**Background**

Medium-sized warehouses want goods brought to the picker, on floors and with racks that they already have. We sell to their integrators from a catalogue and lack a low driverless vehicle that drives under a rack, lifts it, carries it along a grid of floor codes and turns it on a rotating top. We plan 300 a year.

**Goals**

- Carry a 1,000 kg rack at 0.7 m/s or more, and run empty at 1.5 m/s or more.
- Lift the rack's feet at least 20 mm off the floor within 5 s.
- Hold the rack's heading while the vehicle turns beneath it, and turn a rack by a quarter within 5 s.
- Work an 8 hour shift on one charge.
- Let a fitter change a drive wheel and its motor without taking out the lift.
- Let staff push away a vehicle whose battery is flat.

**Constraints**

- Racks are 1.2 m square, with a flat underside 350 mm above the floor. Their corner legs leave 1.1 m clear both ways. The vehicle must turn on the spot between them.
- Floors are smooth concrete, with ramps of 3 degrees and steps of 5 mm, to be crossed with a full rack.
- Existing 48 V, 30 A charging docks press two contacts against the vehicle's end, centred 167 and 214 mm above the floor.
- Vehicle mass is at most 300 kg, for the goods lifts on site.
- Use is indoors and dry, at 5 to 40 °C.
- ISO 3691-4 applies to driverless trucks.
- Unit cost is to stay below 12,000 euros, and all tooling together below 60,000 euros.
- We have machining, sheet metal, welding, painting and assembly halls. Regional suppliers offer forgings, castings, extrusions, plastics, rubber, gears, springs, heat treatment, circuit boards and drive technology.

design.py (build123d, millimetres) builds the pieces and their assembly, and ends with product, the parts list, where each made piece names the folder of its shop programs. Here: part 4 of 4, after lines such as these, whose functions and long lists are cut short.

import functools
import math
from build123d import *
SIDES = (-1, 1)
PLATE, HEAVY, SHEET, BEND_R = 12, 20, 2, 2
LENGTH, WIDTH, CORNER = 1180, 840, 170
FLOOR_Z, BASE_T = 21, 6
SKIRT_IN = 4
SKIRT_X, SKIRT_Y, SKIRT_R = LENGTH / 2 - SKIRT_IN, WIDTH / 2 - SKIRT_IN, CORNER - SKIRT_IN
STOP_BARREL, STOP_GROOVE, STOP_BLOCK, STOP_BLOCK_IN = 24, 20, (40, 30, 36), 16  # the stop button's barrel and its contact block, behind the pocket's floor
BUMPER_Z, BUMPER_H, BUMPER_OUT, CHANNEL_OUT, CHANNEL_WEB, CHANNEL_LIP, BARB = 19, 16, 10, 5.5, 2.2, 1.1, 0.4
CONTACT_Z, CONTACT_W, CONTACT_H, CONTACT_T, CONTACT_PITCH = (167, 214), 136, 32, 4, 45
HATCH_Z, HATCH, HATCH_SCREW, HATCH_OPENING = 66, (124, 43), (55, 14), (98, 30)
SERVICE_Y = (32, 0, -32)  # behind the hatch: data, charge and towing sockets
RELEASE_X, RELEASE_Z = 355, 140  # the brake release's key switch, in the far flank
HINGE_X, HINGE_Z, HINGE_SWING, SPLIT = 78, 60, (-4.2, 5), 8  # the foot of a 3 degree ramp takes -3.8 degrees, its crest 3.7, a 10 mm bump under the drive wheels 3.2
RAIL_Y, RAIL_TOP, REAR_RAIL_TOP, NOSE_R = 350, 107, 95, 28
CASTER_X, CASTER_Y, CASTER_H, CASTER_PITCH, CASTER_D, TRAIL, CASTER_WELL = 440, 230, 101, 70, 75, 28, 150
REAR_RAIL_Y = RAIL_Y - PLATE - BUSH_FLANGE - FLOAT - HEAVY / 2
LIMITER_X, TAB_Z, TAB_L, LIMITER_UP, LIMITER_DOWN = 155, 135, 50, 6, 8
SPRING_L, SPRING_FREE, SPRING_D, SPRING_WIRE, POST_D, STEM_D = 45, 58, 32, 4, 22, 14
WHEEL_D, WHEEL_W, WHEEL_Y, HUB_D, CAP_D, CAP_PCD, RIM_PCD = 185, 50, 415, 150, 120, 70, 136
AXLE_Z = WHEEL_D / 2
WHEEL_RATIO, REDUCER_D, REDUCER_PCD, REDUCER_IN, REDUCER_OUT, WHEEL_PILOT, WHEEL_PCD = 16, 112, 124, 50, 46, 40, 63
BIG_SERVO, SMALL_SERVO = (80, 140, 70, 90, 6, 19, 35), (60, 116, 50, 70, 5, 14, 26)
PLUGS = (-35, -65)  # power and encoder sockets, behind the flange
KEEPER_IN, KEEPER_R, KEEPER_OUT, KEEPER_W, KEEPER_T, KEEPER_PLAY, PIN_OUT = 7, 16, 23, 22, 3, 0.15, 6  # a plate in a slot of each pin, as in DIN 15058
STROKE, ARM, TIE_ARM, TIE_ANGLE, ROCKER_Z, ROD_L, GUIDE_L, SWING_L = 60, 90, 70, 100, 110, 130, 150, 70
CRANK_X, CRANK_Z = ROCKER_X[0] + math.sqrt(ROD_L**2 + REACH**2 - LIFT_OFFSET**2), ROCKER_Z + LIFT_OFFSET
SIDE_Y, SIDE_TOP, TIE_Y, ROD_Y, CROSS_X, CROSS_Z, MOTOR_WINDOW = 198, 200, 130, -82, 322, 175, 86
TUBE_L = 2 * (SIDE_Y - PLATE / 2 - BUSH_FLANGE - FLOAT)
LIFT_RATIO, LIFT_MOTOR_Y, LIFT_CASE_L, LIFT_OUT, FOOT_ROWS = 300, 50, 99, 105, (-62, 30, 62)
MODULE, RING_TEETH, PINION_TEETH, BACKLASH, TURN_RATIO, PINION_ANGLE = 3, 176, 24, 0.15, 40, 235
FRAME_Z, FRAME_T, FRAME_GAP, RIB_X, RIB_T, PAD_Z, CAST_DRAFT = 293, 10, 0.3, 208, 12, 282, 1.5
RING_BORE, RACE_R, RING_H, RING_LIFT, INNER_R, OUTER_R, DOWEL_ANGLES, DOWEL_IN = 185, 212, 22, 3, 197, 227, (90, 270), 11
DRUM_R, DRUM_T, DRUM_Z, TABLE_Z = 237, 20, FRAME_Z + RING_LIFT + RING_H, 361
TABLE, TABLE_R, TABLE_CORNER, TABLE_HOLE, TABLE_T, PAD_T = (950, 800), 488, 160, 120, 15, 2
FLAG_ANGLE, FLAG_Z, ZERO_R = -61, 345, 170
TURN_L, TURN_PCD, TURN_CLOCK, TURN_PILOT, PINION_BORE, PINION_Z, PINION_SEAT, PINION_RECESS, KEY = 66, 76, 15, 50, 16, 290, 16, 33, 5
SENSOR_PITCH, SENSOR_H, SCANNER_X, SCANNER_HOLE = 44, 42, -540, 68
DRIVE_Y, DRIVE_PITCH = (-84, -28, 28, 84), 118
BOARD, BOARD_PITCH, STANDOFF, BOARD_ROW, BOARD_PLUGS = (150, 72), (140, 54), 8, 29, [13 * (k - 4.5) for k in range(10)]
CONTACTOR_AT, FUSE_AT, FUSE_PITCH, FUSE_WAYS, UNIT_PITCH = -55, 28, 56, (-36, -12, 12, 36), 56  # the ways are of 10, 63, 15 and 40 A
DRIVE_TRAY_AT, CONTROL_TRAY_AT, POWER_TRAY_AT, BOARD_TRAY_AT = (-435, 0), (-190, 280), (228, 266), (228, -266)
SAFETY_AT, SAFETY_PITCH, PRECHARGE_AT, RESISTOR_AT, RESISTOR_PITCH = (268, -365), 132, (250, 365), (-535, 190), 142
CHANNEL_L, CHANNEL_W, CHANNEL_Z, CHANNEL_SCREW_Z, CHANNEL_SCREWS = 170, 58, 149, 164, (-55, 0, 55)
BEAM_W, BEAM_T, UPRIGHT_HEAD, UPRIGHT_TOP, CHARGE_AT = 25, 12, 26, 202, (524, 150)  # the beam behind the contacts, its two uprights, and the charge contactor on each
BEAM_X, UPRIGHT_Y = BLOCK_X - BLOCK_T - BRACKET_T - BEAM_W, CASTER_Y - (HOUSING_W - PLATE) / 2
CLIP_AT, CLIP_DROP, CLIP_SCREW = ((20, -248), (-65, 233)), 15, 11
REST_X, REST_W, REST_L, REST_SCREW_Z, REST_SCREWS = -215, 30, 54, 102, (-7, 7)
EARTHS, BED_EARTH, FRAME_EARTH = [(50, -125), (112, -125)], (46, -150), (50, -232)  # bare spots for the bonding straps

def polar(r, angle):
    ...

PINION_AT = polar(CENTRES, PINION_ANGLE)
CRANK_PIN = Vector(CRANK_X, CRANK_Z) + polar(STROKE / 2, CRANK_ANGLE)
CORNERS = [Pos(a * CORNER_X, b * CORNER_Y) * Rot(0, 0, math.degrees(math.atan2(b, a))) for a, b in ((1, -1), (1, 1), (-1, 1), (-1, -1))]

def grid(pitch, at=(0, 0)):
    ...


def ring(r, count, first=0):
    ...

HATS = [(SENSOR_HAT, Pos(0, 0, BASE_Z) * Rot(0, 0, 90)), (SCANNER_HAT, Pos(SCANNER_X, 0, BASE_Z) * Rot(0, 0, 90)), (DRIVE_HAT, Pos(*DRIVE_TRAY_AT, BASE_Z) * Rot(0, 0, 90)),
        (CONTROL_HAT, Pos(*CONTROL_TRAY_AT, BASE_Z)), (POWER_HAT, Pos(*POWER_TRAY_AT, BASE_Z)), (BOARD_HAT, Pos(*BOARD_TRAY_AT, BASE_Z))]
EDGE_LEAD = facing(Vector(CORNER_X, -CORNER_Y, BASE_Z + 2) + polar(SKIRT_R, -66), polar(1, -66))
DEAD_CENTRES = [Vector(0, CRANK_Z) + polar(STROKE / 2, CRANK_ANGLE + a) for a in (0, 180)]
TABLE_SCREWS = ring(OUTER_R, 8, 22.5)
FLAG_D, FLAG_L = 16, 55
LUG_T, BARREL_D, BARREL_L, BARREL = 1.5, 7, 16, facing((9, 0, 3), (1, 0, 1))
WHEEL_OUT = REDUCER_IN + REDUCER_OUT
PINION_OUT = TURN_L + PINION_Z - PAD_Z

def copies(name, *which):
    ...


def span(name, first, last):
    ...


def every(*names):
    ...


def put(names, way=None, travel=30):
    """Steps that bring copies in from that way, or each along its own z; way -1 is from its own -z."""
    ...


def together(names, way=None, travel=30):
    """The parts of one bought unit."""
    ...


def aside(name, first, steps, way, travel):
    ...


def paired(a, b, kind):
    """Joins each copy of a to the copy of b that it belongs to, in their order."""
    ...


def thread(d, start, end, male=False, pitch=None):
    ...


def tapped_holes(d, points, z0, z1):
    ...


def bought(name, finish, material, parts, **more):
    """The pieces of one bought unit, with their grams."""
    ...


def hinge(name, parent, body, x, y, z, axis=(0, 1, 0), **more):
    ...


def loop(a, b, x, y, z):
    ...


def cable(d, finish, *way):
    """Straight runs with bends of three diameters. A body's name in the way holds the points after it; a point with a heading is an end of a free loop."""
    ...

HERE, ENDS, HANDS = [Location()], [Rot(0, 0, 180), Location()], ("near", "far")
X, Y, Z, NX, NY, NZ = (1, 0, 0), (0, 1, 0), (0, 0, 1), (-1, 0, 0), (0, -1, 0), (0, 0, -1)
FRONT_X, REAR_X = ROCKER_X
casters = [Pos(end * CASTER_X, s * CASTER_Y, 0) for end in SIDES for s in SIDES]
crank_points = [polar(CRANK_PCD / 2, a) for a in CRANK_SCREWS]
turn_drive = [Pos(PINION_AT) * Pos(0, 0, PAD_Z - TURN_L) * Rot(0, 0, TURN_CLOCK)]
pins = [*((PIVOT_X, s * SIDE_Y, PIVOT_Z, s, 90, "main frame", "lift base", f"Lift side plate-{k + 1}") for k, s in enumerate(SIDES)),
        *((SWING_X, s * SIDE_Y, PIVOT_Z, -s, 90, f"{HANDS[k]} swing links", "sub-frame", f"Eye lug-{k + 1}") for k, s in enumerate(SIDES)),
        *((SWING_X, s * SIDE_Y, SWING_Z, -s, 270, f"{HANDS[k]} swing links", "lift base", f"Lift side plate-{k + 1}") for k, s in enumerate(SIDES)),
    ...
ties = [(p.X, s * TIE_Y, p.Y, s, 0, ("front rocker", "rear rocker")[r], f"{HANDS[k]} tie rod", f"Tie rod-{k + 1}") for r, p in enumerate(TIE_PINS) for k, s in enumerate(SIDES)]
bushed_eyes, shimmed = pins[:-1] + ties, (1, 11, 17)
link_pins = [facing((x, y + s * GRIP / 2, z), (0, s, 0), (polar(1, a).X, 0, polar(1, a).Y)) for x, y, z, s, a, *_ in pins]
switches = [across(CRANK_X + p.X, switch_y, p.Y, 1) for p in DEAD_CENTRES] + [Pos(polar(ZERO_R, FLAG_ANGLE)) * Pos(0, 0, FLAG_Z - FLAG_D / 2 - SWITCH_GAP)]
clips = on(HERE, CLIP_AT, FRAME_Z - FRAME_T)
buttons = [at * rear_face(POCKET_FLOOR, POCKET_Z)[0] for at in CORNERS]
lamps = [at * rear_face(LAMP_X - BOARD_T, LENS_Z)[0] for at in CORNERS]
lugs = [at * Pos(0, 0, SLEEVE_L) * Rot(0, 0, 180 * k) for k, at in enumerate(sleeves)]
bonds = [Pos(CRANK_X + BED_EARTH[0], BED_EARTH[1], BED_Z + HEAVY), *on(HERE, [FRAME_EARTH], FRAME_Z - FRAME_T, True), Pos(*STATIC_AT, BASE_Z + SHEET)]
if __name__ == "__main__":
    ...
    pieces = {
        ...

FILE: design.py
        **bought("touch-proof charging socket 22 mm, 2 poles, 60 V 15 A", "black plastic", "PA6", {"Charge socket": 25}, threads=[thread(22, (0, 0, -2), (0, 0, -14), True, 1)]),
        **bought("panel socket 22 mm, 2 poles, 24 V 3 A", "black plastic", "PA6", {"Towing socket": 20}, threads=[thread(22, (0, 0, -2), (0, 0, -14), True, 1)]),
        **bought("key switch 22 mm, two positions, 1 NO and 1 NC, 24 V", "stainless steel", "PA6", {"Release switch": 55}, threads=[thread(22, (0, 0, -2), (0, 0, -14), True, 1)]),
        **bought("panel nut M22 x 1", "black plastic", "PA6", {"Panel nut": 3}, threads=[thread(22, (0, 0, 0), (0, 0, 6), False, 1)]),
        **bought("code-reading camera with ring light, 24 V 4 W", "black plastic", "aluminium", {"Camera": 200}),
        **bought("safety laser scanner 24 V 4 W, PL d, two OSSD outputs, 3 m protective field, four field sets switched by two pairs of inputs", "black plastic", "aluminium", {"Scanner": 700}),
        **bought("servo drive 48 V 30 A, 75 A peak, CAN, 24 V logic supply, quick stop, safe torque off, brake output with blocking diode, chopper", "#3a4a5c paint", "aluminium", {"Servo drive": 450}),
        **bought("vehicle controller 24 V 20 W with inertial sensor, Wi-Fi and two antennas", "aluminium", "aluminium", {"Controller": 800}),
        **bought("contactor 48 V 100 A, 24 V coil, with mirror contact", "black plastic", "PA6", {"Contactor": 220}),
        **bought("pre-charge module: 24 V relay and 22 ohm 50 W resistor", "black plastic", "PA6", {"Pre-charge module": 120}),
        **bought("modular safety controller 24 V 8 W, PL e: pulsed two-channel, OSSD and 8k2 inputs, two sin/cos inputs for safe speed and direction, delayed and field-select outputs, contactor monitoring, RS-485", "#d8b820 plastic", "PA6", {"Safety controller": 600}),
        **bought("braking resistor 3 ohm 100 W, aluminium-clad, with thermal switch", "aluminium", "aluminium", {"Braking resistor": 180}),
        **bought("four-way fuse holder with 63 A, 40 A, 15 A and 10 A fuses, 58 V", "black plastic", "PA6", {"Fuse holder": 220}),
        **bought("DC converter 48 V to 24 V 200 W", "aluminium", "aluminium", {"Converter": 480}),
        **bought("sounder 24 V 2 W", "black plastic", "ABS", {"Sounder": 70}),
        **bought("inductive safety proximity switch M8 x 1, 4 mm range, 24 V, PL d, two OSSD outputs", "brass", "brass", {"Proximity switch": 20}, threads=[thread(8, (0, 0, -1), (0, 0, -60), True, 1)]),
        **bought("LiFePO4 battery pack 48 V 30 Ah with BMS protection, thermistors and on-off input", "#24344a paint", "steel", {"Battery": 16000}),
    }
    big_flange = tapped_holes(6, ring(BIG_SERVO[3] / 2, 4, 45), 0, 14)
    for name, holes in {"Caster plate": tapped_holes(8, grid((CASTER_PITCH, CASTER_PITCH)), CASTER_H, CASTER_H - 9), "Wheel reducer": big_flange, "Lift reducer": big_flange,
                        "Turn reducer": tapped_holes(5, ring(SMALL_SERVO[3] / 2, 4, 45), 0, 14), "Wheel reducer output": tapped_holes(8, ring(WHEEL_PCD / 2, 6, 30), WHEEL_OUT, WHEEL_OUT - 16),
                        "Lift reducer output": tapped_holes(8, crank_points, LIFT_OUT, LIFT_OUT - 16), "Slewing gear ring": tapped_holes(8, TABLE_SCREWS, RING_LIFT + RING_H, RING_LIFT),
                        "Turn reducer output": tapped_holes(6, [(0, 0)], PINION_OUT + PINION_SEAT - 0.5, PINION_OUT + PINION_SEAT - 15.5)}.items():
        pieces[name]["threads"] = holes
    pieces["Switch plate"]["threads"] = [thread(8, (p.X, p.Y, 0), (p.X, p.Y, BASE_T), pitch=1) for p in DEAD_CENTRES]
    pieces["Lift frame"]["threads"] = [thread(8, (p.X, p.Y, FRAME_Z), (p.X, p.Y, FRAME_Z - FRAME_T), pitch=1) for p in [polar(ZERO_R, FLAG_ANGLE)]]
    for finish, names in (("blackened steel", ("Guard screw", "Hatch screw", "Keeper screw")), ("zinc steel", ("Cap screw", "Contact screw", "Cover screw", "Flag screw", "Turn reducer screw"))):
        for name in names:
            pieces[name]["finish"] = finish

    bodies = {
        "main frame": copies("Main base plate"),
        "sub-frame": [*every("Rear base plate", "Rear rail", "Rear bulkhead", "Eye lug", "Limiter foot", "Limiter post", "Limiter screw", "Rear cover", "Rear skirt", "Service socket", "Contact bracket", "Bracket screw", "Contact block",
                             "Block screw", "Contact plate", "Contact screw", "Contact nut", "Service hatch", "Hatch nut", "Hatch screw", "Dock plate", "Power tray", "Board tray", "Contactor", "Fuse holder", "Converter", "Standoff", "IO board",
                             "Board screw", "Battery pan", "Battery", "Battery strap", "Strap foam", "Strap screw", "Charge socket", "Release switch", "Cable lug", "Safety controller", "Pre-charge module",
                             "Contact upright", "Contact beam", "Beam screw", "Contact sleeve", "Contact washer", "Lug washer", "Towing socket"),
                      *span("Caster housing", 3, 4), *span("Lifting lug", 3, 4), *span("Shaft bush", 1, 4), *span("Caster plate", 3, 4), *span("Caster screw", 9, 16), *span("Cover screw", 5, 10), *span("Skirt nut", 5, 10), *span("Skirt screw", 7, 12),
                      *span("Button pocket", 1, 2), "Stop button-1", "Stop contacts-1", "Push button-1", *copies("Panel nut", 1, 2, 5, 6, 7, 8), *span("Lens", 1, 2), *span("Lamp board", 1, 2), *span("Lamp screw", 1, 4), "Bumper channel-2", "Safety edge-2",
                      *span("Bumper screw", 8, 14), *span("Tray nut", 21, 26), *span("Tray screw", 17, 24), *span("Unit screw", 13, 22), *span("Unit screw", 27, 30), *span("Unit screw", 33, 36), "Button stay-1", *span("Stay screw", 1, 2), "Earth screw-2"],
        "lift base": [*every("Lift side plate", "Lift bed", "Lift cross plate", "Switch plate", "Lift reducer", "Foot screw"), *span("Fork lug", 5, 8), *span("Short shaft", 3, 6), *span("Shaft screw", 9, 24), "Lift motor-1", *span("Motor screw", 9, 12),
                      *span("Proximity switch", 1, 2), *span("Switch nut", 1, 2), *span("Shaft shim", 3, 6), "Bonding screw-1"],
        "lift rotor": every("Lift rotor", "Lift reducer input"),
        "crank": [*every("Crank", "Lift reducer output", "Crank screw", "Crank dowel"), "Crank bearing ball-1", "End washer-1", "End screw-1"],
        "rod": every("Connecting rod", "Crank bearing ring", "Rod bearing ring"),
        "front rocker": ["Rocker tube-1", *span("Bell crank", 1, 4), *every("Drive lever"), *span("Shaft bush", 5, 6), "Rod bearing ball-1"],
        "rear rocker": ["Rocker tube-2", *span("Bell crank", 5, 8), *span("Shaft bush", 7, 8)],
        **{f"link {k}": copies("Lift link", k) for k in (1, 2, 3, 4)},
        "guide": every("Guide link", "Guide web"),
        "lift frame": [*every("Lift frame", "Slewing inner ring", "Ring dowel", "Diamond pin", "Ring screw", "Turn reducer", "Turn reducer screw", "Turn motor", "Turn motor screw", "Gear guard", "Guard lid", "Guard screw", "Cable clip", "Clip screw"), "Camera-2", *span("Sensor screw", 9, 12),
                       "Proximity switch-3", "Switch nut-3", "Bonding screw-2"],
        "turn rotor": every("Turn rotor", "Turn reducer input"),
        "pinion": [*every("Pinion", "Turn reducer output"), "End washer-2", "End screw-2"],
        "table": every("Top plate", "Slewing gear ring", "Drum", "Zero flag", "Flag screw", "Plate screw", "Grip pad"),
    }
    for k, hand in enumerate(HANDS, 1):
        bodies[f"{hand} wheel"] = [*(f"{n}-{k}" for n in ("Wheel hub", "Tread", "Hub cap", "Wheel reducer output")), *span("Wheel screw", 6 * k - 5, 6 * k), *span("Cap screw", 6 * k - 5, 6 * k)]
        bodies[f"{hand} wheel rotor"] = [f"Servo rotor-{k}", f"Wheel reducer input-{k}"]
        bodies[f"{hand} swing links"], bodies[f"{hand} tie rod"] = span("Swing link", 2 * k - 1, 2 * k) + [f"Swing {n}-{k}" for n in ("spacer", "screw", "nut")], copies("Tie rod", k)
    for k in (1, 2, 3, 4):
        bodies[f"caster {k}"], bodies[f"caster wheels {k}"] = copies("Caster fork", k), copies("Caster wheels", k)
    for k, (*_, holder, _, _) in enumerate(pins, 1):
        bodies[holder] += [f"{n}-{k}" for n in ("Link pin", "Pin keeper", "Keeper screw")]
    for k, pin in enumerate(shimmed, 1):
        bodies[pins[pin - 1][5]] += span("Link shim", 2 * k - 1, 2 * k)
    for k, (*_, holder, _, _) in enumerate(ties, 1):
        bodies[holder] += [f"Tie pin-{k}", *copies("Retaining ring", k, k + len(ties))]
    for k, (*_, runner, _) in enumerate(bushed_eyes, 1):
        bodies[runner] += span("Link bush", 2 * k - 1, 2 * k)

    # MIG fillet welds, and plug welds over the tenons; the guard's lid is stitched in by TIG from below
    welds = [*paired(every("Main rail", "Hinge cheek", "Hinge block", "Front bulkhead") + span("Caster housing", 1, 2), ["Main base plate-1"], "weld"),
             *paired(every("Rear rail", "Eye lug", "Battery pan", "Rear bulkhead", "Contact upright") + span("Caster housing", 3, 4), ["Rear base plate-1"], "weld"),
             *paired(every("Main rail") + span("Caster housing", 1, 2) + span("Fork lug", 1, 4), ["Front bulkhead-1"], "weld"), *paired(every("Rear rail", "Eye lug") + span("Caster housing", 3, 4), ["Rear bulkhead-1"], "weld"),
             *paired(every("Lifting lug"), every("Caster housing"), "weld"), *paired(every("Contact upright"), span("Caster housing", 3, 4), "weld"), *paired(every("Guide link"), ["Guide web-1"], "weld"),
             *paired(every("Hinge block"), every("Hinge cheek"), "weld"), *paired(every("Hinge block"), every("Main rail"), "weld"),
             *paired(every("Limiter tab"), every("Main rail"), "weld"), *paired(every("Lift side plate", "Switch plate"), ["Lift bed-1"], "weld"), *paired(every("Lift side plate") + span("Fork lug", 5, 8), ["Lift cross plate-1"], "weld"),
             *paired(every("Bell crank"), every("Rocker tube"), "weld"), *paired(every("Drive lever"), ["Rocker tube-1"], "weld"), ["Guard lid-1", "Gear guard-1", "weld"]]
    nut_trays = [name for name, (hat, _) in zip(every("Sensor bracket", "Scanner bracket", "Drive tray", "Control tray", "Power tray"), HATS) for _ in hat[3]]
    # All screws of the frames, drives, wheels, crank, keepers and turntable go in with medium threadlocker; those of the crank are of class 12.9.
    joins = [*welds,
             *paired(every("Link bush"), [p[-1] for p in bushed_eyes], "press"), *paired(span("Shaft bush", 1, 4), every("Rear rail"), "press"), *paired(span("Shaft bush", 5, 8), every("Rocker tube"), "press"),
             *paired(every("Tie pin"), copies("Bell crank", 2, 3, 6, 7), "press"), *paired(every("Retaining ring"), every("Tie pin", "Tie pin"), "snap"), *paired(every("Tread"), every("Wheel hub"), "overmould"),
             *paired(every("Crank bearing ring", "Rod bearing ring"), ["Connecting rod-1"], "press"), *paired(every("Ring dowel", "Diamond pin"), ["Lift frame-1"], "press"), ["Crank dowel-1", "Crank-1", "press"],
             *paired(every("Tray nut"), nut_trays, "press"), *paired(span("Skirt nut", 1, 4), ["Front skirt-1"], "crimp"), *paired(span("Skirt nut", 5, 10), ["Rear skirt-1"], "crimp"),
             *paired(every("Hatch nut"), ["Rear skirt-1"], "press"), *paired(every("Standoff"), ["Board tray-1"], "press"), *paired(every("Arch insert"), every("Wheel arch"), "press"),  # nuts and standoffs are clinched, the inserts set hot
             *paired(every("Button pocket"), ["Rear skirt-1", "Front skirt-1"], "glue"), *paired(every("Lens"), ["Rear skirt-1", "Front skirt-1"], "glue"), *paired(every("Safety edge"), every("Bumper channel"), "snap"),
             *paired(every("Stop contacts"), every("Stop button"), "snap"),
             ["Grip pad-1", "Top plate-1", "glue"], ["Dock plate-1", "Rear skirt-1", "glue"], ["Rating plate-1", "Front skirt-1", "glue"], ["Strap foam-1", "Battery strap-1", "glue"]]

    joints = [
        hinge("frame hinge", "main frame", "sub-frame", HINGE_X, REAR_RAIL_Y, HINGE_Z, range=list(HINGE_SWING), holds_by="load"),  # nothing holds it: the floor under the six wheels sets it
        hinge("base pivot", "main frame", "lift base", *pins[0][:3]),
        hinge("lift", "lift base", "crank", CRANK_X, LIFT_MOTOR_Y - LIFT_CASE_L, CRANK_Z, range=[0, 180], after={"frame hinge": 0}),  # 0 is raised; it works at any angle of the frame hinge, which a level floor keeps at 0
        hinge("lift rotor", "lift base", "lift rotor", CRANK_X, LIFT_MOTOR_Y, ROCKER_Z),
        hinge("rod", "crank", "rod", CRANK_PIN.X, ROD_Y, CRANK_PIN.Y),
        hinge("front rocker", "lift base", "front rocker", FRONT_X, -TUBE_L / 2, ROCKER_Z),
        hinge("rear rocker", "lift base", "rear rocker", REAR_X, -TUBE_L / 2, ROCKER_Z),
        *[hinge(body, parent, body, x, y, z) for x, y, z, _, _, parent, body, _ in [*pins[6:11], *ties[:2]]],
        *[hinge(body, parent, body, x, y, z) for x, y, z, _, _, body, parent, _ in pins[2:4]],
        hinge("lift frame", "link 1", "lift frame", *pins[12][:3]),
        hinge("turntable", "lift frame", "table", 0, 0, FRAME_Z + RING_H / 2, Z),
        hinge("pinion", "lift frame", "pinion", PINION_AT.X, PINION_AT.Y, PAD_Z, Z),
        hinge("turn rotor", "lift frame", "turn rotor", PINION_AT.X, PINION_AT.Y, PAD_Z - TURN_L, Z),
        *[hinge(f"{hand} wheel", "main frame", f"{hand} wheel", 0, s * (WHEEL_Y - WHEEL_W / 2), AXLE_Z) for hand, s in zip(HANDS, SIDES)],
        *[hinge(f"{hand} wheel rotor", "main frame", f"{hand} wheel rotor", 0, s * (RAIL_Y - REDUCER_IN), AXLE_Z) for hand, s in zip(HANDS, SIDES)],
        *[hinge(f"caster {k}", "main frame" if k < 3 else "sub-frame", f"caster {k}", at.position.X, at.position.Y, CASTER_H - 12, Z) for k, at in enumerate(casters, 1)],
        *[hinge(f"caster wheels {k}", f"caster {k}", f"caster wheels {k}", at.position.X + TRAIL, at.position.Y, CASTER_D / 2) for k, at in enumerate(casters, 1)],
    ]
    loops = [loop(holder, runner, x, y, z) for x, y, z, _, _, holder, runner, _ in [*pins[4:6], *pins[13:17], pins[18], *ties[2:]]]

    def bushed(name, *eyes):
        """A link with its bushes, built aside; eyes are the numbers of its pins."""
        return [name], put([c for k in eyes for c in span("Link bush", 2 * k - 1, 2 * k)], travel=12)

    def pinned(*which, path=None):
        """Shims and pins; each keeper slides into its pin's slot from the side that faces the robot's middle."""
        sideways = lambda at: tuple(round(v, 5) + 0 for v in at.y_dir * math.copysign(1, -at.y_dir.X * at.origin.X))
        bring = lambda name, travel: [{"put": copies(name, *which), "path": path}] if path else put(copies(name, *which), travel=travel)
        return [*(step for k, pin in enumerate(shimmed, 1) if pin in which for step in put(span("Link shim", 2 * k - 1, 2 * k), NZ if pins[pin - 1][5] == "lift frame" else Z, 40)), *bring("Link pin", 50),
                *(step for k in which for step in put([f"Pin keeper-{k}"], sideways(Plane(link_pins[k - 1])), KEEPER_W)), *bring("Keeper screw", 14)]

    def rocker(k, plates):
        near_side, far_side = plates
        return aside(f"rocker {k}", [f"Rocker tube-{k}"], [
            *(step for name in near_side for step in put([name], NY, 130)), *(step for name in far_side for step in put([name], Y, 60)), *put(span("Shaft bush", 2 * k + 3, 2 * k + 4), travel=15),
            *put(span("Tie pin", 2 * k - 1, 2 * k), travel=50), *put(span("Retaining ring", 2 * k - 1, 2 * k), travel=8),
            *(step for n in (2 * k - 1, 2 * k) for step in aside(f"link {n}", *bushed(f"Lift link-{n}", 6 + n, 12 + n), Z, 90)), *pinned(2 * k + 5, 2 * k + 6)], Z, 220)

    def swing_pair(k, out):
        return aside(f"swing links {k}", [f"Swing link-{k + 1}"], [*put([f"Swing spacer-{k}"], out, 10), *put([f"Swing link-{3 * k - 2}"], out, 10), *put([f"Swing screw-{k}"], travel=55), *put([f"Swing nut-{k}"], travel=12)], NZ, 60)

    def skirt_steps(corners, nuts):
        """The second corner has the push button."""
        inward = [tuple(-Plane(CORNERS[k - 1]).x_dir) for k in corners]
        return [*put(span("Skirt nut", *nuts), travel=12), *(step for k, way in zip(corners, inward) for step in [
            *aside(f"lamp {k}", [f"Lens-{k}"], [*put([f"Lamp board-{k}"], -1, 10), *put(span("Lamp screw", 2 * k - 1, 2 * k), travel=14)], way, 40), *put([f"Button pocket-{k}"], way, 40)]),
                *put([f"Push button-{corners[1] // 2}"], travel=80), *put([f"Panel nut-{corners[1]}"], travel=50)]

    def tray_steps(name, k, units):
        nuts = [c for c, owner in zip(every("Tray nut"), nut_trays) if owner == name]
        return [*aside(name.lower(), [name], [*(put(nuts, travel=6) if nuts else put(every("Standoff"), -1, 11))], Z, 220), *put(span("Tray screw", 4 * k + 1, 4 * k + 4), travel=12), *put(units, Z, 200)]

    order = [
        {"put": ["Main base plate-1"]}, *put(every("Front bulkhead"), Z, 90), *put(span("Fork lug", 1, 4), X, 50), *put(every("Hinge cheek"), Z, 70), *put(every("Hinge block"), Z, 70), *put(every("Main rail"), Z, 100), *put(span("Caster housing", 1, 2), Z, 90),
        *put(span("Lifting lug", 1, 2), Z, 20), *put(every("Limiter tab"), Z, 90),
        *aside("sub-frame", ["Rear base plate-1"], [*put(every("Rear bulkhead"), Z, 90), *put(every("Eye lug"), Z, 90), *put(every("Rear rail"), Z, 90), *put(every("Battery pan"), Z, 90), *put(span("Caster housing", 3, 4), Z, 90),
                                                   *put(span("Lifting lug", 3, 4), Z, 20), *put(every("Contact upright"), Z, 90), *put(span("Shaft bush", 1, 4), travel=15), *put(span("Link bush", 5, 8), travel=12)], X, 160),
        *put(span("Shaft shim", 1, 2), Z, 60), *put(span("Short shaft", 1, 2), travel=55), *put(span("Shaft screw", 1, 8), travel=20),
        *put(every("Limiter foot"), X, 50), *put(every("Limiter spring"), Z, 50), *put(every("Limiter post"), Z, 70), *put(every("Limiter screw"), travel=115),
        *(step for k in (1, 2, 3, 4) for step in together([f"{n}-{k}" for n in ("Caster plate", "Caster fork", "Caster wheels")], NZ, 110)), *put(every("Caster screw"), travel=18),
        *(step for k in (1, 2) for step in [
            *aside(f"drive unit {k}", [f"Wheel reducer{n}-{k}" for n in ("", " input", " output")],
                   [*together([f"Servo motor-{k}", f"Servo rotor-{k}"], -1, 45), *put(span("Motor screw", 4 * k - 3, 4 * k), travel=180)], (0, SIDES[k - 1], 0), 290), *put(span("Reducer screw", 6 * k - 5, 6 * k), travel=60),
            *aside(f"wheel {k}", [f"Wheel hub-{k}"], [{"put": [f"Tread-{k}"], "in_place": "poured"}], (0, SIDES[k - 1], 0), 60),
            *put(span("Wheel screw", 6 * k - 5, 6 * k), travel=32), *put([f"Hub cap-{k}"], travel=10), *put(span("Cap screw", 6 * k - 5, 6 * k), travel=12)]),
        *tray_steps("Sensor bracket-1", 0, ["Camera-1"]), *put(span("Sensor screw", 1, 4), travel=55), *put(every("Converter"), Z, 100), *put(span("Unit screw", 19, 22), travel=45),
        *tray_steps("Control tray-1", 3, every("Controller")), *put(span("Unit screw", 9, 12), travel=60), *tray_steps("Power tray-1", 4, ["Contactor-1", "Fuse holder-1"]), *put(span("Unit screw", 13, 18), travel=75),
        *put(span("Contactor", 2, 3), Z, 90), *put(span("Unit screw", 33, 36), travel=75),
        *tray_steps("Board tray-1", 5, every("IO board")), *put(every("Board screw"), travel=10), *put(every("Sounder"), Z, 100), *put(span("Unit screw", 23, 26), travel=40),
        *put(every("Safety controller", "Pre-charge module", "Braking resistor"), Z, 120), *put(span("Unit screw", 27, 32), travel=110), *put(every("Static strap"), Z, 35), *put(every("Earth screw") + ["Bonding screw-3"], travel=12),
        *put(every("Cable tray", "Harness rest"), Z, 80), *put(every("Cable tray screw"), travel=14), *put(every("Button stay"), Z, 20), *put(every("Stay screw"), travel=14),
        *[{"put": span("Rest screw", 2 * k - 1, 2 * k), "path": [[0, -14 * s, 0], [0, 0, 25], [0, -REST_L * s, 0]]} for k, s in enumerate(SIDES, 1)],
        *(step for k in (1, 2) for step in [
            *aside(f"arch {k}", [f"Wheel arch-{k}"], put(span("Arch insert", 3 * k - 2, 3 * k), travel=12), (0, SIDES[k - 1], 0), 30),
            *put([f"Arch spacer-{3 * k - 2}"], (SIDES[2 - k], 0, 0), 30), *put([f"Arch spacer-{3 * k - 1}"], Z, 30), *put([f"Arch spacer-{3 * k}"], (SIDES[k - 1], 0, 0), 30), *put(span("Arch screw", 3 * k - 2, 3 * k), travel=80)]),
        *aside("lift", ["Lift bed-1"], [
            *put(every("Switch plate"), Z, 20), *put(["Lift side plate-1"], NY, 30), *aside("cross plate", ["Lift cross plate-1"], put(span("Fork lug", 5, 8), NX, 30), Y, 30), *put(["Lift side plate-2"], Y, 30), *put(span("Link bush", 1, 4) + span("Link bush", 9, 12), travel=12),
            *rocker(1, (["Drive lever-2", "Drive lever-1", "Bell crank-2", "Bell crank-1"], ["Bell crank-3", "Bell crank-4"])), *rocker(2, (["Bell crank-6", "Bell crank-5"], ["Bell crank-7", "Bell crank-8"])),
            *put(["Bonding screw-1"], travel=12), *put(span("Shaft shim", 3, 6), Z, 110), *put(span("Short shaft", 3, 6), travel=55), *put(span("Shaft screw", 9, 24), travel=20),
            *aside("lift drive", every("Lift reducer", "Lift reducer input", "Lift reducer output"), [
                *together(every("Lift motor", "Lift rotor"), -1, 45), *put(span("Motor screw", 9, 12), travel=140), *put(every("Crank"), travel=12), *put(every("Crank dowel"), travel=30), *put(every("Crank screw"), travel=45),
                *aside("rod", ["Connecting rod-1"], [step for end in ("Crank", "Rod") for step in together([f"{end} bearing ring-1", f"{end} bearing ball-1"], travel=20)], NY, 25),
                *put(["End washer-1"], travel=10), *put(["End screw-1"], travel=20)], Z, 180), *put(every("Foot screw"), travel=110),
            *(step for k in (1, 2) for step in aside(f"tie rod {k}", *bushed(f"Tie rod-{k}", 18 + k, 20 + k), (0, -SIDES[k - 1], 0), 19.7)), *put(span("Retaining ring", 5, 8), travel=8), *pinned(19),
            *put(span("Proximity switch", 1, 2), NY, 110), *put(span("Switch nut", 1, 2), NY, 50),
            *aside("guide", every("Guide web"), [*put(["Guide link-1"], NY, 20), *put(["Guide link-2"], Y, 20), *put(span("Link bush", 21, 24) + span("Link bush", 33, 36), travel=12)], Z, 70), *pinned(11, 12),
            *swing_pair(1, NY), *swing_pair(2, Y), *pinned(5, 6),
            *aside("lift frame", every("Lift frame"), [*put(every("Cable clip"), NZ, 12), *put(every("Clip screw") + ["Bonding screw-2"], travel=14)], Z, 80), *pinned(13, 14, 15, 16, 17, 18),
            {"put": every("Turn reducer", "Turn reducer input", "Turn reducer output"), "path": [[0, 0, -45], [0, -150, 0]]}, *put(every("Turn reducer screw"), travel=65),
            *together(every("Turn motor", "Turn rotor"), -1, 35), *put(every("Turn motor screw"), travel=115)], Z, 320),
        # The lower swing pins are reached from the empty battery bay, through the windows of the rear bulkhead.
        *pinned(1, 2), *(step for k, s in zip((3, 4), SIDES) for step in pinned(k, path=[[0, -110 * s, 0], [0, 0, 5], [150, 0, 0]])),
        *put(every("Ring dowel", "Diamond pin"), Z, 20), *together(every("Slewing inner ring", "Slewing gear ring"), Z, 30), *put(every("Ring screw"), travel=45), *put(every("Pinion"), Z, 30), *put(["End washer-2"], Z, 12), *put(["End screw-2"], Z, 22),
        *put(["Camera-2"], Z, 40), *put(span("Sensor screw", 9, 12), travel=55), *put(["Proximity switch-3"], Z, 65), *put(["Switch nut-3"], Z, 50), *aside("guard", every("Gear guard"), put(every("Guard lid"), Z, 10), Z, 70), *put(every("Guard screw"), travel=12),
        *tray_steps("Drive tray-1", 2, every("Servo drive")), *put(span("Unit screw", 1, 8), travel=100), *tray_steps("Scanner bracket-1", 1, every("Scanner")), *put(span("Sensor screw", 5, 8), travel=100),
        *put(every("Lead tray"), Z, 30), *put(every("Lead tray screw"), travel=14),
        *aside("sockets", ["Contact bracket-1"], [*put(every("Service socket", "Charge socket", "Towing socket"), travel=25), *put(span("Panel nut", 5, 7), travel=22)], X, 60), *put(every("Bracket screw"), travel=12),
        *put(every("Contact beam"), Z, 40), *put(every("Beam screw"), travel=40),
        *aside("contact block", ["Contact block-1"], [*put(every("Contact plate"), travel=10), *put(every("Contact screw"), travel=30), *put(every("Contact sleeve", "Contact washer"), travel=25), *put(every("Cable lug"), travel=15),
                                                      *put(every("Lug washer"), travel=15), *put(every("Contact nut"), travel=15)], X, 40), *put(every("Block screw"), travel=32),
        *put(every("Battery"), Z, 220), *aside("strap", every("Battery strap"), put(every("Strap foam"), NZ, 115), Z, 130), *put(every("Strap screw"), travel=12),
        *aside("front skirt", ["Front skirt-1"], [*skirt_steps((3, 4), (1, 4)), *put(every("Rating plate"), travel=10)], NX, 500),
        *aside("rear skirt", ["Rear skirt-1"], [*put(every("Hatch nut"), travel=6), *skirt_steps((1, 2), (5, 10)), *put(every("Dock plate", "Service hatch"), travel=10), *put(every("Hatch screw"), travel=10),
                                                *put(every("Release switch"), travel=55), *put(["Panel nut-8"], travel=50)], X, 500),
        *put(every("Skirt screw"), travel=12), *put(every("Stop button"), travel=80), *put(copies("Panel nut", 1, 3), travel=40), *put(every("Stop contacts"), -1, 12),
        *put(["Bumper channel-1"], NX, 180), *put(["Bumper channel-2"], X, 180), *put(every("Bumper screw"), travel=14), *put(["Safety edge-1"], NX, 180), *put(["Safety edge-2"], X, 180),
        *aside("drum", ["Drum-1"], [*put(every("Zero flag"), -1, 10), *put(every("Flag screw"), travel=35)], Z, 40), *put(every("Top plate"), Z, 20), *put(every("Plate screw"), travel=75), *put(every("Grip pad"), Z, 10),
        # With the lift raised, the covers go on and come off under the plate; with the plate turned a quarter, the battery then lifts and tilts out over the skirt.
        # The pack is charged in place. A dead one is woken through the charging socket, or slides out rearwards once rear cover, skirt, contacts, beam, bracket and strap are off.
        *[{"put": [name], "path": [[0, 0, 100], [end * 620, 0, 0]]} for name, end in zip(every("Front cover", "Rear cover"), SIDES)], *put(every("Cover screw"), travel=16),
    ]

    # The harness is a ring: along both cable trays, and across above both bulkheads.
    # It is tied to the slots of the trays and rests; those ties, the cables' plugs and all lugs but those of the charging contacts are left out
    MAIN, SUB, BASE, FRAME = "main frame", "sub-frame", "lift base", "lift frame"
    RED, DARK, ORANGE, GREEN, PALE, YELLOW, EARTH = "#c0281e plastic", "black rubber", "#e07818 plastic", "#2f8f46 plastic", "#8a8f92 plastic", "#d8b820 plastic", "#8fae2a plastic"
    LOW, HIGH, TOP, CROSS, DRIVE_TOP, LEAD_Z, POLE_X, POLE_Z, SWITCH_Y = 154, 161, 167, 355, 134, 130.5, 395, 219, POWER_TRAY_AT[1]
    PLUS_X, MINUS_X, LOGIC_X, BUS_X, LEAD_X, STUD_X, SERVICE_X, LAID_Z = -476, -462, -454, -446, -388, 548, 556, 114
    FEED_Y, FUSE_Y, FUSE_Z, PLUG_Z = SWITCH_Y + 12, SWITCH_Y - 10, 89, AXLE_Z + 46
    LOGIC_FUSE, MAIN_FUSE, SOCKET_FUSE, DOCK_FUSE = (POWER_TRAY_AT[0] + FUSE_AT + x for x in FUSE_WAYS)
    PACK_X, DOCK_X, CHARGE_Y, CHARGE_Z = CHARGE_AT[0] - 12, CHARGE_AT[0] + 12, UPRIGHT_Y + PLATE / 2 + 64, CHARGE_AT[1]  # the charge contactors' terminals
    spot = lambda at, *point: tuple((at * Pos(*point)).position)

    def tray_run(y, z):
        """Forward over the hinge in a slack bow, and into the tray."""
        return [(160, y, z), (115, y, z + 20), MAIN, (70, y, z)]

    def board_plug(k, y, z, row=-1):
        x = BOARD_TRAY_AT[0] + BOARD_PLUGS[k]
        return [SUB, (x, BOARD_TRAY_AT[1] + row * BOARD_ROW, 58), (x, y, z)]

    def inner_plug(k, far_y):
        """Up from the board and across to the far side; the cables lie above each other."""
        x, y, z = BOARD_TRAY_AT[0] + BOARD_PLUGS[k], BOARD_TRAY_AT[1] + BOARD_ROW, 164 - 5 * k
        return [SUB, (x, y, 58), (x, y, z), (CROSS, y, z), (CROSS, far_y, z)]

    def safety_plug(k, z, row=1):
        x, y = SAFETY_AT[0] + 10 * (k - 5), SAFETY_AT[1] + 10 * row
        return [SUB, (x, y, 135), (x, y, z)]

    def safety_across(k, far_y, z):
        """From the outer row of terminals to the far side."""
        return [*safety_plug(k, z, -1), (CROSS, SAFETY_AT[1] - 10, z), (CROSS, far_y, z)]

    def safety_forward(k, y, z):
        return [*safety_plug(k, z), (SAFETY_AT[0] + 10 * (k - 6), y, z), *tray_run(y, z)]

    def from_lug(k):
        return [SUB, spot(lugs[k] * BARREL, 0, 0, BARREL_L), spot(lugs[k] * BARREL, 0, 0, BARREL_L + 10), (STUD_X, -90 * SIDES[k], CONTACT_Z[k])]

    def from_service(k, side, z):
        y = SERVICE_Y[k] + side
        return [SUB, (SERVICE_X, y, HATCH_Z + 10), (SERVICE_X, y, z)]

    def controller_plug(x, z):
        return [(x, CONTROL_TRAY_AT[1] - 28, z), (x, CONTROL_TRAY_AT[1] - 28, 99)]

    def to_button(k):
        return [spot(buttons[k], 0, 0, -85), spot(buttons[k], 0, 0, -45 if k % 2 else -STOP_BLOCK_IN - STOP_BLOCK[2])]

    def to_lamp(k):
        x, y, z = spot(lamps[k], 0, 0, -16)
        return [(math.copysign(385, x), y, 122), (math.copysign(440, x), y, z), (x, y, z), spot(lamps[k], 0, 0, 0)]

    def to_edge(end):
        return [spot(end, 372, -345, 126), spot(end, 420, -345, 34), *(spot(end * EDGE_LEAD, 0, 0, z) for z in (-60, CHANNEL_WEB))]

    def to_switch(k, y):
        return [*safety_plug(2 - k, 181, -1), (185 - 10 * k, y - 20, 181), (150, y, 174 - 4 * k), BASE, (60, y, 156 - 4 * k), (-80, y, 156 - 4 * k)]

    def to_wheel(side, plug):
        """From the rear, into a wheel motor's power or encoder plug."""
        y = side * (RAIL_Y - REDUCER_IN + PLUGS[plug] + 4)
        return [(115, y, PLUG_Z + 14), MAIN, (70, y, PLUG_Z), (11, y, PLUG_Z)]

    def to_scanner(k, y, x, z):
        return [*safety_forward(k, y, TOP), (-330, y, TOP), (x + 50, -262, TOP), (x + 20, -235, z), (x - 10, -130, z), (-490, -130, z), (SCANNER_X, -130, z + 6), (SCANNER_X, -48, z + 6)]

    def to_coil(side):
        y = side * (CHARGE_Y - 17)
        return [(460, y, CHARGE_Z + 12), (CHARGE_AT[0] - 22, y, CHARGE_Z + 12)]

    def to_sense(side):
        """It ends in a 4k7 resistor on the contact's side of a charge contactor."""
        return [(420, side * (CHARGE_Y - 12), 120), (500, side * (CHARGE_Y - 12), 120), (DOCK_X, side * CHARGE_Y, 120), (DOCK_X, side * CHARGE_Y, CHARGE_Z - 15)]

    def motor_leads(k, power, encoder):
        return [cable(9 if k in (0, 3) else 8, ORANGE, MAIN, (LEAD_X, DRIVE_Y[k] - 7, LEAD_Z), *power), cable(5, GREEN, MAIN, (LEAD_X, DRIVE_Y[k] + 7, LEAD_Z), *encoder)]

    def laid(k, side, x, end):
        """From drive k down into the lead tray, and along it."""
        return [(x, DRIVE_Y[k] + side, LEAD_Z), (x, math.copysign(165, end), LAID_Z), (x, end, LAID_Z)]

    def wheel_lead(k, side, x, lane, plug):
        """It is tied under the harness rest."""
        y, z, under = math.copysign(RAIL_Y - REDUCER_IN + PLUGS[plug], lane), PLUG_Z, CHANNEL_Z - 4.5 + 2 * plug
        return [*laid(k, side, x, math.copysign(240, lane)), (x, lane, 132), (REST_X - 50, lane, under), (REST_X + 50, lane, under), (-115, lane, z), (-50, y, z), (-11, y, z)]

    def lift_lead(side, y):
        return [(-345, DRIVE_Y[2] + side, LEAD_Z), BASE, (-300, y, 162), (CRANK_X + 46, y, 162), (CRANK_X + 46, y, ROCKER_Z + 11)]

    def turn_lead(side, x, y, out, plug):
        """Over the tray's lip, where it is tied, and into a hanging loop that rolls with the lift's stroke."""
        leg = spot(turn_drive[0], -out, 4 * SIDES[plug], PLUGS[plug])
        return [(x, DRIVE_Y[1] + side, LEAD_Z), (x, -120, LEAD_Z), (x + 21, -190, LEAD_Z), (x + 21, y, LEAD_Z), (x + 21, y, LEAD_Z - 28, *NZ),
                FRAME, (*leg[:2], leg[2] - 30, *Z), leg, spot(turn_drive[0], -44, 4 * SIDES[plug], PLUGS[plug])]

    zero_switch, (main_earth, sub_earth) = tuple(polar(ZERO_R, FLAG_ANGLE))[:2], EARTHS
    cables = [
        cable(8, RED, SUB, (POLE_X, 72, POLE_Z), (POLE_X, FEED_Y, POLE_Z), (DOCK_FUSE, FEED_Y, POLE_Z), (DOCK_FUSE, FEED_Y, FUSE_Z)),  # battery to the fuses' feed bar
        cable(8, RED, SUB, (MAIN_FUSE, FUSE_Y, FUSE_Z), (MAIN_FUSE, FUSE_Y, 146), (185, FUSE_Y, 146), (185, FUSE_Y, 109)),  # 63 A fuse to main contactor
        cable(8, RED, SUB, (161, SWITCH_Y, 109), (161, SWITCH_Y, 185), (115, 288, 185), MAIN, (70, 288, HIGH), (-400, 288, HIGH), (PLUS_X, 212, HIGH), (PLUS_X, 92, HIGH), (PLUS_X, 92, DRIVE_TOP)),  # main contactor to drives
        cable(8, DARK, SUB, (POLE_X, -72, POLE_Z), (POLE_X, -290, POLE_Z), (260, -290, HIGH + 4), *tray_run(-290, HIGH), (-400, -290, HIGH), (MINUS_X, -228, HIGH), (MINUS_X, -92, HIGH), (MINUS_X, -92, DRIVE_TOP)),  # 0 V
        *[cable(d, finish, MAIN, (x, a + 5, DRIVE_TOP), (x, a + 5, HIGH), (x, b - 5, HIGH), (x, b - 5, DRIVE_TOP))  # from drive to drive
          for a, b in zip(DRIVE_Y, DRIVE_Y[1:]) for d, finish, x in ((7, RED, PLUS_X), (7, DARK, MINUS_X), (6, PALE, BUS_X))],
        cable(7, RED, *from_lug(0), (572, CHARGE_Y, CHARGE_Z + 7), (DOCK_X + 7, CHARGE_Y, CHARGE_Z + 7)),  # plus contact to its contactor
        cable(7, RED, SUB, (PACK_X, CHARGE_Y + 4, CHARGE_Z + 7), (PACK_X, FUSE_Y + 6, CHARGE_Z + 7), (470, FUSE_Y + 6, 197), (DOCK_FUSE, FUSE_Y, 197), (DOCK_FUSE, FUSE_Y, FUSE_Z)),  # and on to the 40 A fuse
        cable(7, DARK, *from_lug(1), (DOCK_X, -CHARGE_Y, CONTACT_Z[1]), (DOCK_X, -CHARGE_Y, CHARGE_Z + 15)),  # minus contact to its contactor
        cable(7, DARK, SUB, (PACK_X, -CHARGE_Y, CHARGE_Z + 15), (PACK_X, -CHARGE_Y, POLE_Z), (480, -60, POLE_Z), (POLE_X + 12, -60, POLE_Z)),  # and on to the battery
        cable(3, RED, *inner_plug(7, CHARGE_Y - 12), *to_sense(1)),  # the contacts' voltage
        cable(3, DARK, *board_plug(7, -CHARGE_Y - 19, 117, 1), (375, -CHARGE_Y - 19, 117), *to_sense(-1)),
        cable(4, RED, *from_service(1, 3, 130), (SERVICE_X, FUSE_Y, 130), (520, FUSE_Y, 204), (SOCKET_FUSE, FUSE_Y, 204), (SOCKET_FUSE, FUSE_Y, FUSE_Z)),  # charging socket to its own 15 A fuse
        cable(4, DARK, *from_service(1, -3, 130), (SERVICE_X, -FUSE_Y, 130), (PACK_X, -FUSE_Y, CHARGE_Z - 10), (PACK_X, -CHARGE_Y - 4, CHARGE_Z - 10)),  # and to the battery's side of the minus contactor
        cable(4, RED, *board_plug(5, -CHARGE_Y - 30, 112, 1), (SERVICE_X, -CHARGE_Y - 30, 112), *from_service(2, 0, 112)[:0:-1]),  # towing socket
        *[cable(4, RED, SUB, (x, SWITCH_Y + 15, 105), (x, y, 105), (to, y, 105), (to, PRECHARGE_AT[1] - 12, 105), (to, PRECHARGE_AT[1] - 12, 75)) for x, y, to in ((185, 299, 260), (161, 306, 240))],  # pre-charge, across the main contactor
        cable(6, RED, MAIN, (MINUS_X - 7, DRIVE_Y[3] + 16, LEAD_Z), (MINUS_X - 7, 125, LEAD_Z), (RESISTOR_AT[0], RESISTOR_AT[1] - 50, 110), (RESISTOR_AT[0], RESISTOR_AT[1] - 50, 55)),  # chopper to braking resistor
        cable(4, RED, SUB, (LOGIC_FUSE, FUSE_Y - 9, FUSE_Z - 4), (LOGIC_FUSE, 225, FUSE_Z - 4), (230, 180, FUSE_Z - 4), (230, 44, 88), (230, 44, 71)),  # 10 A fuse to converter
        cable(4, DARK, SUB, (POLE_X - 12, -60, POLE_Z), (346, -60, POLE_Z), (346, -60, 116), (270, 30, 100), (200, 44, 100), (200, 44, 71)),
        cable(5, RED, *board_plug(4, -295, 90), (215, -260, 90), (215, -44, 90), (215, -44, 71)),  # 24 V
        cable(6, PALE, *inner_plug(0, 298), *tray_run(298, TOP), (-130, 298, TOP), *controller_plug(-168, TOP)),
        cable(5, RED, *board_plug(3, -298, HIGH), *tray_run(-298, HIGH), (-380, -298, HIGH), (-420, -298, LOW - 8), (LOGIC_X + 16, -220, LOW - 8), (LOGIC_X, -97, LOW - 8), (LOGIC_X, -97, DRIVE_TOP - 2)),  # drive logic and brake supply
        cable(3, ORANGE, *board_plug(2, -262, PLUG_Z), *to_wheel(-1, 0)),  # brake release, to each wheel motor
        cable(3, ORANGE, *inner_plug(6, 238), (150, 238, 134), *to_wheel(1, 0)),
        cable(5, YELLOW, *safety_plug(0, 181, -1), (160, -262, 181), *to_wheel(-1, 1)),  # each wheel's safety encoder
        cable(5, YELLOW, *safety_across(3, 230, 189), (170, 230, 189), *to_wheel(1, 1)),
        cable(5, YELLOW, *safety_forward(0, -287, LOW), (-390, -287, LOW), (BUS_X, -220, LOW), (BUS_X, -92, LOW), (BUS_X, -92, DRIVE_TOP)),  # quick stop and safe torque off
        cable(4, PALE, *safety_forward(1, -295, LOW), (-390, -295, LOW), *to_button(3)),  # reset
        cable(5, YELLOW, *to_scanner(2, -302, -426, 140)),  # the scanner's safe outputs
        cable(4, YELLOW, *to_scanner(3, -296, -420, 134)),  # the choice of its field set
        cable(5, PALE, *board_plug(7, -295, 150), *safety_plug(4, 150)[:0:-1]),  # the safety controller's supply, status and bus
        cable(3, YELLOW, *safety_across(9, SKIRT_Y - 45, RELEASE_Z + 4)),  # key switch
        cable(3, PALE, *board_plug(9, -295, RELEASE_Z - 3), (CROSS, -295, RELEASE_Z - 3), (CROSS, SKIRT_Y - 45, RELEASE_Z - 3)),
        cable(4, YELLOW, *safety_plug(9, 164), (380, -300, 164), (420, -255, 130), *to_button(0)),
        cable(4, PALE, *inner_plug(8, 288), *to_button(1)),
        cable(4, YELLOW, *safety_across(5, 293, 179), (300, 293, 172), *tray_run(293, LOW), (-350, 293, LOW), (-420, 258, 135), *to_button(2)),
        cable(4, PALE, *board_plug(8, -300, 122), *to_lamp(0)),
        cable(4, PALE, *inner_plug(9, 325), *to_lamp(1)),
        cable(4, PALE, *inner_plug(2, 298), *tray_run(298, LOW), (-330, 298, LOW), *to_lamp(2)),
        cable(4, PALE, *board_plug(5, -300, LOW), *tray_run(-300, LOW), (-330, -300, LOW), *to_lamp(3)),
        cable(3, YELLOW, *safety_across(6, 302, 169), *tray_run(302, LOW), (-310, 302, LOW), *to_edge(ENDS[0])),
        cable(3, YELLOW, *safety_plug(10, 150), (350, -345, 140), *to_edge(ENDS[1])),
        cable(3, YELLOW, *to_switch(0, -213), (-112, -213, 127), (-112, -180, 127), spot(switches[0], 0, 0, -82), spot(switches[0], 0, 0, -60)),
        cable(3, YELLOW, *to_switch(1, -217), (-104, -217, 114), (-104, -188, 114), spot(switches[1], 0, 0, -78), spot(switches[1], 0, 0, -60)),
        cable(3, PALE, SUB, (POLE_X + 12, 6, POLE_Z), (470, 6, POLE_Z), (470, 190, POLE_Z), spot(buttons[1], 0, 6, -85), spot(buttons[1], 0, 6, -45)),  # battery on and off
        cable(3, YELLOW, *safety_across(7, PRECHARGE_AT[1] + 12, 159), (PRECHARGE_AT[0], PRECHARGE_AT[1] + 12, 159), (PRECHARGE_AT[0], PRECHARGE_AT[1] + 12, 75)),  # pre-charge relay
        cable(3, YELLOW, *safety_across(8, 246, 149), (POWER_TRAY_AT[0] + CONTACTOR_AT, 246, 149), (POWER_TRAY_AT[0] + CONTACTOR_AT, 246, 101)),  # coil and mirror contact of each contactor
        cable(3, YELLOW, *safety_across(4, CHARGE_Y - 17, 184), *to_coil(1)),
        cable(3, YELLOW, *safety_plug(8, 195), (430, -280, 195), *to_coil(-1)),
        cable(3, DARK, *board_plug(0, -275, 150), (140, -248, 160), MAIN, (10, -248, 160, *NX), FRAME, (*spot(clips[0], -10, 0, -CLIP_DROP), *X), spot(clips[0], 35, 0, -CLIP_DROP), (*zero_switch, 264), (*zero_switch, FLAG_Z - FLAG_D / 2 - 62)),
        cable(3, PALE, *board_plug(6, -304, HIGH), *tray_run(-304, HIGH), (-132, -304, HIGH), (-132, -298, 45), (-115, -298, 45)),  # sounder
        cable(4, GREEN, SUB, (POLE_X - 12, 0, POLE_Z), (CROSS + 6, 0, POLE_Z), (CROSS + 6, 0, 174), (CROSS, 80, 174), (CROSS, 304, 174), *tray_run(304, TOP), (-150, 304, TOP), *controller_plug(-200, TOP)),  # BMS
        cable(5, GREEN, *from_service(0, 0, 115), (SERVICE_X, 275, 115), (510, 292, 180), (300, 292, 180), *tray_run(292, TOP), (-110, 292, TOP), *controller_plug(-152, TOP)),  # service socket
        cable(5, GREEN, MAIN, (0, 36, 143), (0, 100, 143), (-10, 105, 30), (-10, 200, 30), (-55, 252, 30), (-55, 252, 124), *controller_plug(-136, 124)),  # floor camera
        cable(5, GREEN, FRAME, (0, 36, 314), (0, 75, 314), (0, 75, 268), spot(clips[1], -35, -75, -CLIP_DROP), spot(clips[1], -35, 0, -CLIP_DROP), (*spot(clips[1], 10, 0, -CLIP_DROP), *X),
              MAIN, (-55, 233, 156, *NX), (-150, 233, 152), *controller_plug(-184, 152)),  # rack camera
        cable(5, GREEN, MAIN, (SCANNER_X, 48, 143), (SCANNER_X, 130, 143), (-420, 230, 146), *controller_plug(-242, 146)),
        cable(5, PALE, MAIN, (BUS_X, 92, DRIVE_TOP), (BUS_X, 92, LOW), (BUS_X, 190, LOW), *controller_plug(-226, LOW)),  # CAN
        *motor_leads(0, wheel_lead(0, -7, -359, -322, 0), wheel_lead(0, 7, -352, -315, 1)),
        *motor_leads(1, turn_lead(-7, -344, -272, 75, 0), turn_lead(7, -336, -250, 92, 1)),
        *motor_leads(2, lift_lead(-7, LIFT_MOTOR_Y - PLUGS[0]), lift_lead(7, LIFT_MOTOR_Y - PLUGS[1] - 5)),
        *motor_leads(3, wheel_lead(3, -7, -343, 300, 0), wheel_lead(3, 7, -359, 292, 1)),
        cable(4, EARTH, MAIN, (*main_earth, 32), (*main_earth, 55), SUB, (*sub_earth, 55), (*sub_earth, 32)),  # bonding straps
        cable(4, EARTH, MAIN, (main_earth[0] - 4, main_earth[1], 30), (-20, -122, 40), BASE, (-28, -122, 85), spot(bonds[0], 0, 0, 27), spot(bonds[0], 0, 0, 5)),
        cable(4, EARTH, MAIN, (main_earth[0], main_earth[1] - 4, 30), (55, -228, 40), (55, -228, 165), (30, -228, 165, *NX), FRAME, (30, FRAME_EARTH[1], 279, *X), spot(bonds[1], -4, 0, 4)),
    ]

    product = {
        "name": "Lift-top warehouse AGV with turntable",
        "yearly": 300,

        "pieces": pieces,
        "bodies": bodies,
        "joins": joins,
        "joints": joints,
        "loops": loops,
        "stops": [{"joint": "frame hinge", "at": HINGE_SWING[0], "between": ["Limiter foot-1", "Limiter tab-1"]}, {"joint": "frame hinge", "at": HINGE_SWING[1], "between": ["Limiter post-1", "Limiter tab-1"]}],
        "couples": [
            *[{"follows": f"{hand} wheel rotor", "drive": f"{hand} wheel", "ratio": WHEEL_RATIO, "between": [f"Wheel reducer input-{k}", f"Wheel reducer output-{k}"], "unit": True} for k, hand in enumerate(HANDS, 1)],
            {"follows": "lift rotor", "drive": "lift", "ratio": -LIFT_RATIO, "between": ["Lift reducer input-1", "Lift reducer output-1"], "unit": True},
            {"follows": "pinion", "drive": "turntable", "ratio": -RING_TEETH / PINION_TEETH, "between": ["Pinion-1", "Slewing gear ring-1"]},
            {"follows": "turn rotor", "drive": "pinion", "ratio": TURN_RATIO, "between": ["Turn reducer input-1", "Turn reducer output-1"], "unit": True}],
        "springs": [{"copy": f"Limiter spring-{k}", "from": ["main frame", [LIMITER_X, s * REAR_RAIL_Y, TAB_Z + PLATE]], "to": ["sub-frame", [LIMITER_X, s * REAR_RAIL_Y, TAB_Z + PLATE + SPRING_L]]} for k, s in enumerate(SIDES, 1)],
        # Wheels: 3.18 Nm x 16 x 0.94 each; 1,270 kg at 0.4 m/s2 and 2% rolling resistance ask 35 Nm. It runs 1.8 m/s empty and 0.8 loaded, and backs at 0.3, with the plate down only.
        # With a rack up it is rated for 3 degree ramps, which ask 42 Nm and 65 to restart, and for 5 mm steps, which ask 102 Nm from rest.
        # Its acceleration is then held to 0.4 m/s2, which keeps 1.5 kN on the front casters, and its torque to 70 Nm; below 0.1 m/s it may use the full peak for 2 s, to mount a step.
        # Lift and table are held to their reducers' ratings. The lift asks 320 Nm at mid-stroke, 370 with friction; a full rack at 0.5 rad/s2 asks 150 Nm of the table.
        "drives": [*[{"joint": f"{hand} wheel", "by": [f"Servo motor-{k}", f"Servo rotor-{k}"], "rated": 47, "peak": 130, "speed": 1125, "brake": True} for k, hand in enumerate(HANDS, 1)],
                   {"joint": "lift", "by": ["Lift motor-1", "Lift rotor-1"], "rated": 450, "peak": 675, "speed": 60, "brake": True},
                   {"joint": "turntable", "by": ["Turn motor-1", "Turn rotor-1"], "rated": 300, "peak": 400, "speed": 60, "brake": True}],
        "tools": [{"on": "Top plate-1", "at": [0, 0, TABLE_Z + TABLE_T + PAD_T], "payload_kg": 1000}],
        "carries": [{"on": ["Top plate-1"], "newtons": 9810}],
        "rolls": {"along": [-1, 0, 0], "wheels": [["near wheel", "Tread-1"], ["far wheel", "Tread-2"], *[[f"caster wheels {k}", f"Caster wheels-{k}"] for k in (1, 2, 3, 4)]]},
        # 48 V rail: the 30 Ah battery, 63 A fuse and main contactor feed the four servo drives in 16 mm2, and from drive to drive in 10 mm2; 58 A rated, 120 A peak.
        # The pre-charge module fills the drives' 4 mF through 22 ohm (2.4 A, 0.5 s) before the contactor closes. Drive 4's chopper puts what the pack refuses into the braking resistor, 1.1 kW for 2 s.
        # The rear push button switches the battery on and off through its BMS; the front one starts the robot and resets a stop.
        # Charging, 30 A in 10 mm2: each rear contact has a contactor of its own, and the plus one a 40 A fuse. The safety controller closes the two only at a standstill, with no stop standing, and while the IO board
        # sees a dock's voltage on the contacts and renews its request each second. It reads both mirror contacts, and bars travel if one stays shut or the contacts stay live.
        # The socket behind the hatch has a 15 A fuse of its own, in 2.5 mm2; it wakes a flat pack and feeds the converter.
        # 24 V rail: 10 A fuse and converter, 8 A, to the IO board, ahead of the main contactor. One 3 A fuse feeds the controller (2 A, with cameras and scanner), four lamp boards (0.04 A each) and the sounder;
        # a second one the drives' logic and the four brakes (2.4 A), so that CAN and encoders live through a stop; one of 1.5 A the safety controller with its switches and three coils (0.9 A).
        # Drives 1 to 4 run the near wheel, turntable, lift and far wheel. Orange: three phases (wheels 24 A, 66 A peak; the others 18 A, 54 A peak) and the 24 V brake, from the drive's brake output. Green: encoder.
        # Grey: CAN from the controller; it goes on from drive to drive in one cable with the logic supply, quick stop and safe torque off. Green to the controller: both cameras, scanner, BMS and service socket.
        # Yellow, to the safety controller: each stop button on two pulsed channels, both 8k2 edges, the scanner's two outputs and its field-select inputs, each wheel's sin/cos encoder,
        # the two switches at the crank's dead centres, the key switch, and the coil and mirror contact of all three contactors.
        # From the encoders and those switches it limits the wheels' speed: 1.8 m/s only with the plate down, else 0.8, and 0.3 backing or turning on the spot. Unless the lower switch shows the plate down, it bars backing. From the same signals it picks one of the scanner's four fields:
        # 1 m long above 0.8 m/s; 0.4 m long below that, with a carried rack's legs cut out; at 0.3 m/s or less 0.1 m long and narrow enough to pass between a rack's legs; and on the spot a 1.4 m circle, which lies inside them.
        # A stop brakes by motor at once; 1.2 s later torque goes off and the brakes close. From 1.8 m/s empty that takes 0.8 m, from 0.8 m/s loaded 0.3 m.
        # After a trip of the field it goes on by itself, once the field has been clear for 2 s. A button, an edge or overspeed also opens the main contactor, until it is reset.
        # The key switch in the far flank holds such a stop and feeds each wheel brake by a thin orange lead of its own from the IO board, past the drives, so that the robot can be pushed or towed.
        # With pack or converter dead, it draws on the towing socket behind the hatch instead: 24 V, 0.8 A, from any hand-held battery.
        # To the IO board's inputs: the turntable's zero switch, which checks the absolute encoder, the rear button and the contacts' voltage. From its outputs: lamps and sounder. There is no fan.
        # Green-yellow straps bond sub-frame, lift base and lift frame to the main frame, whose conductive strap trails on the floor; the 48 V and 24 V rails float.
        "cables": cables,
        "order": order,
        "show": [{"move": {**move, "frame hinge": 0}, "seconds": seconds} for move, seconds in (({"roll": 500}, 1.3), ({"turntable": 180}, 1.8), ({"lift": 180}, 1.2), ({"roll": 0}, 1.3), ({"lift": 0}, 1.2))],
        "spec": {"size": [LENGTH + 2 * (BUMPER_OUT - SKIRT_IN), WIDTH + 2 * (BUMPER_OUT - SKIRT_IN), TABLE_Z + TABLE_T + PAD_T], "grams": 235000, "volts": 48, "run_hours": 8},
    }
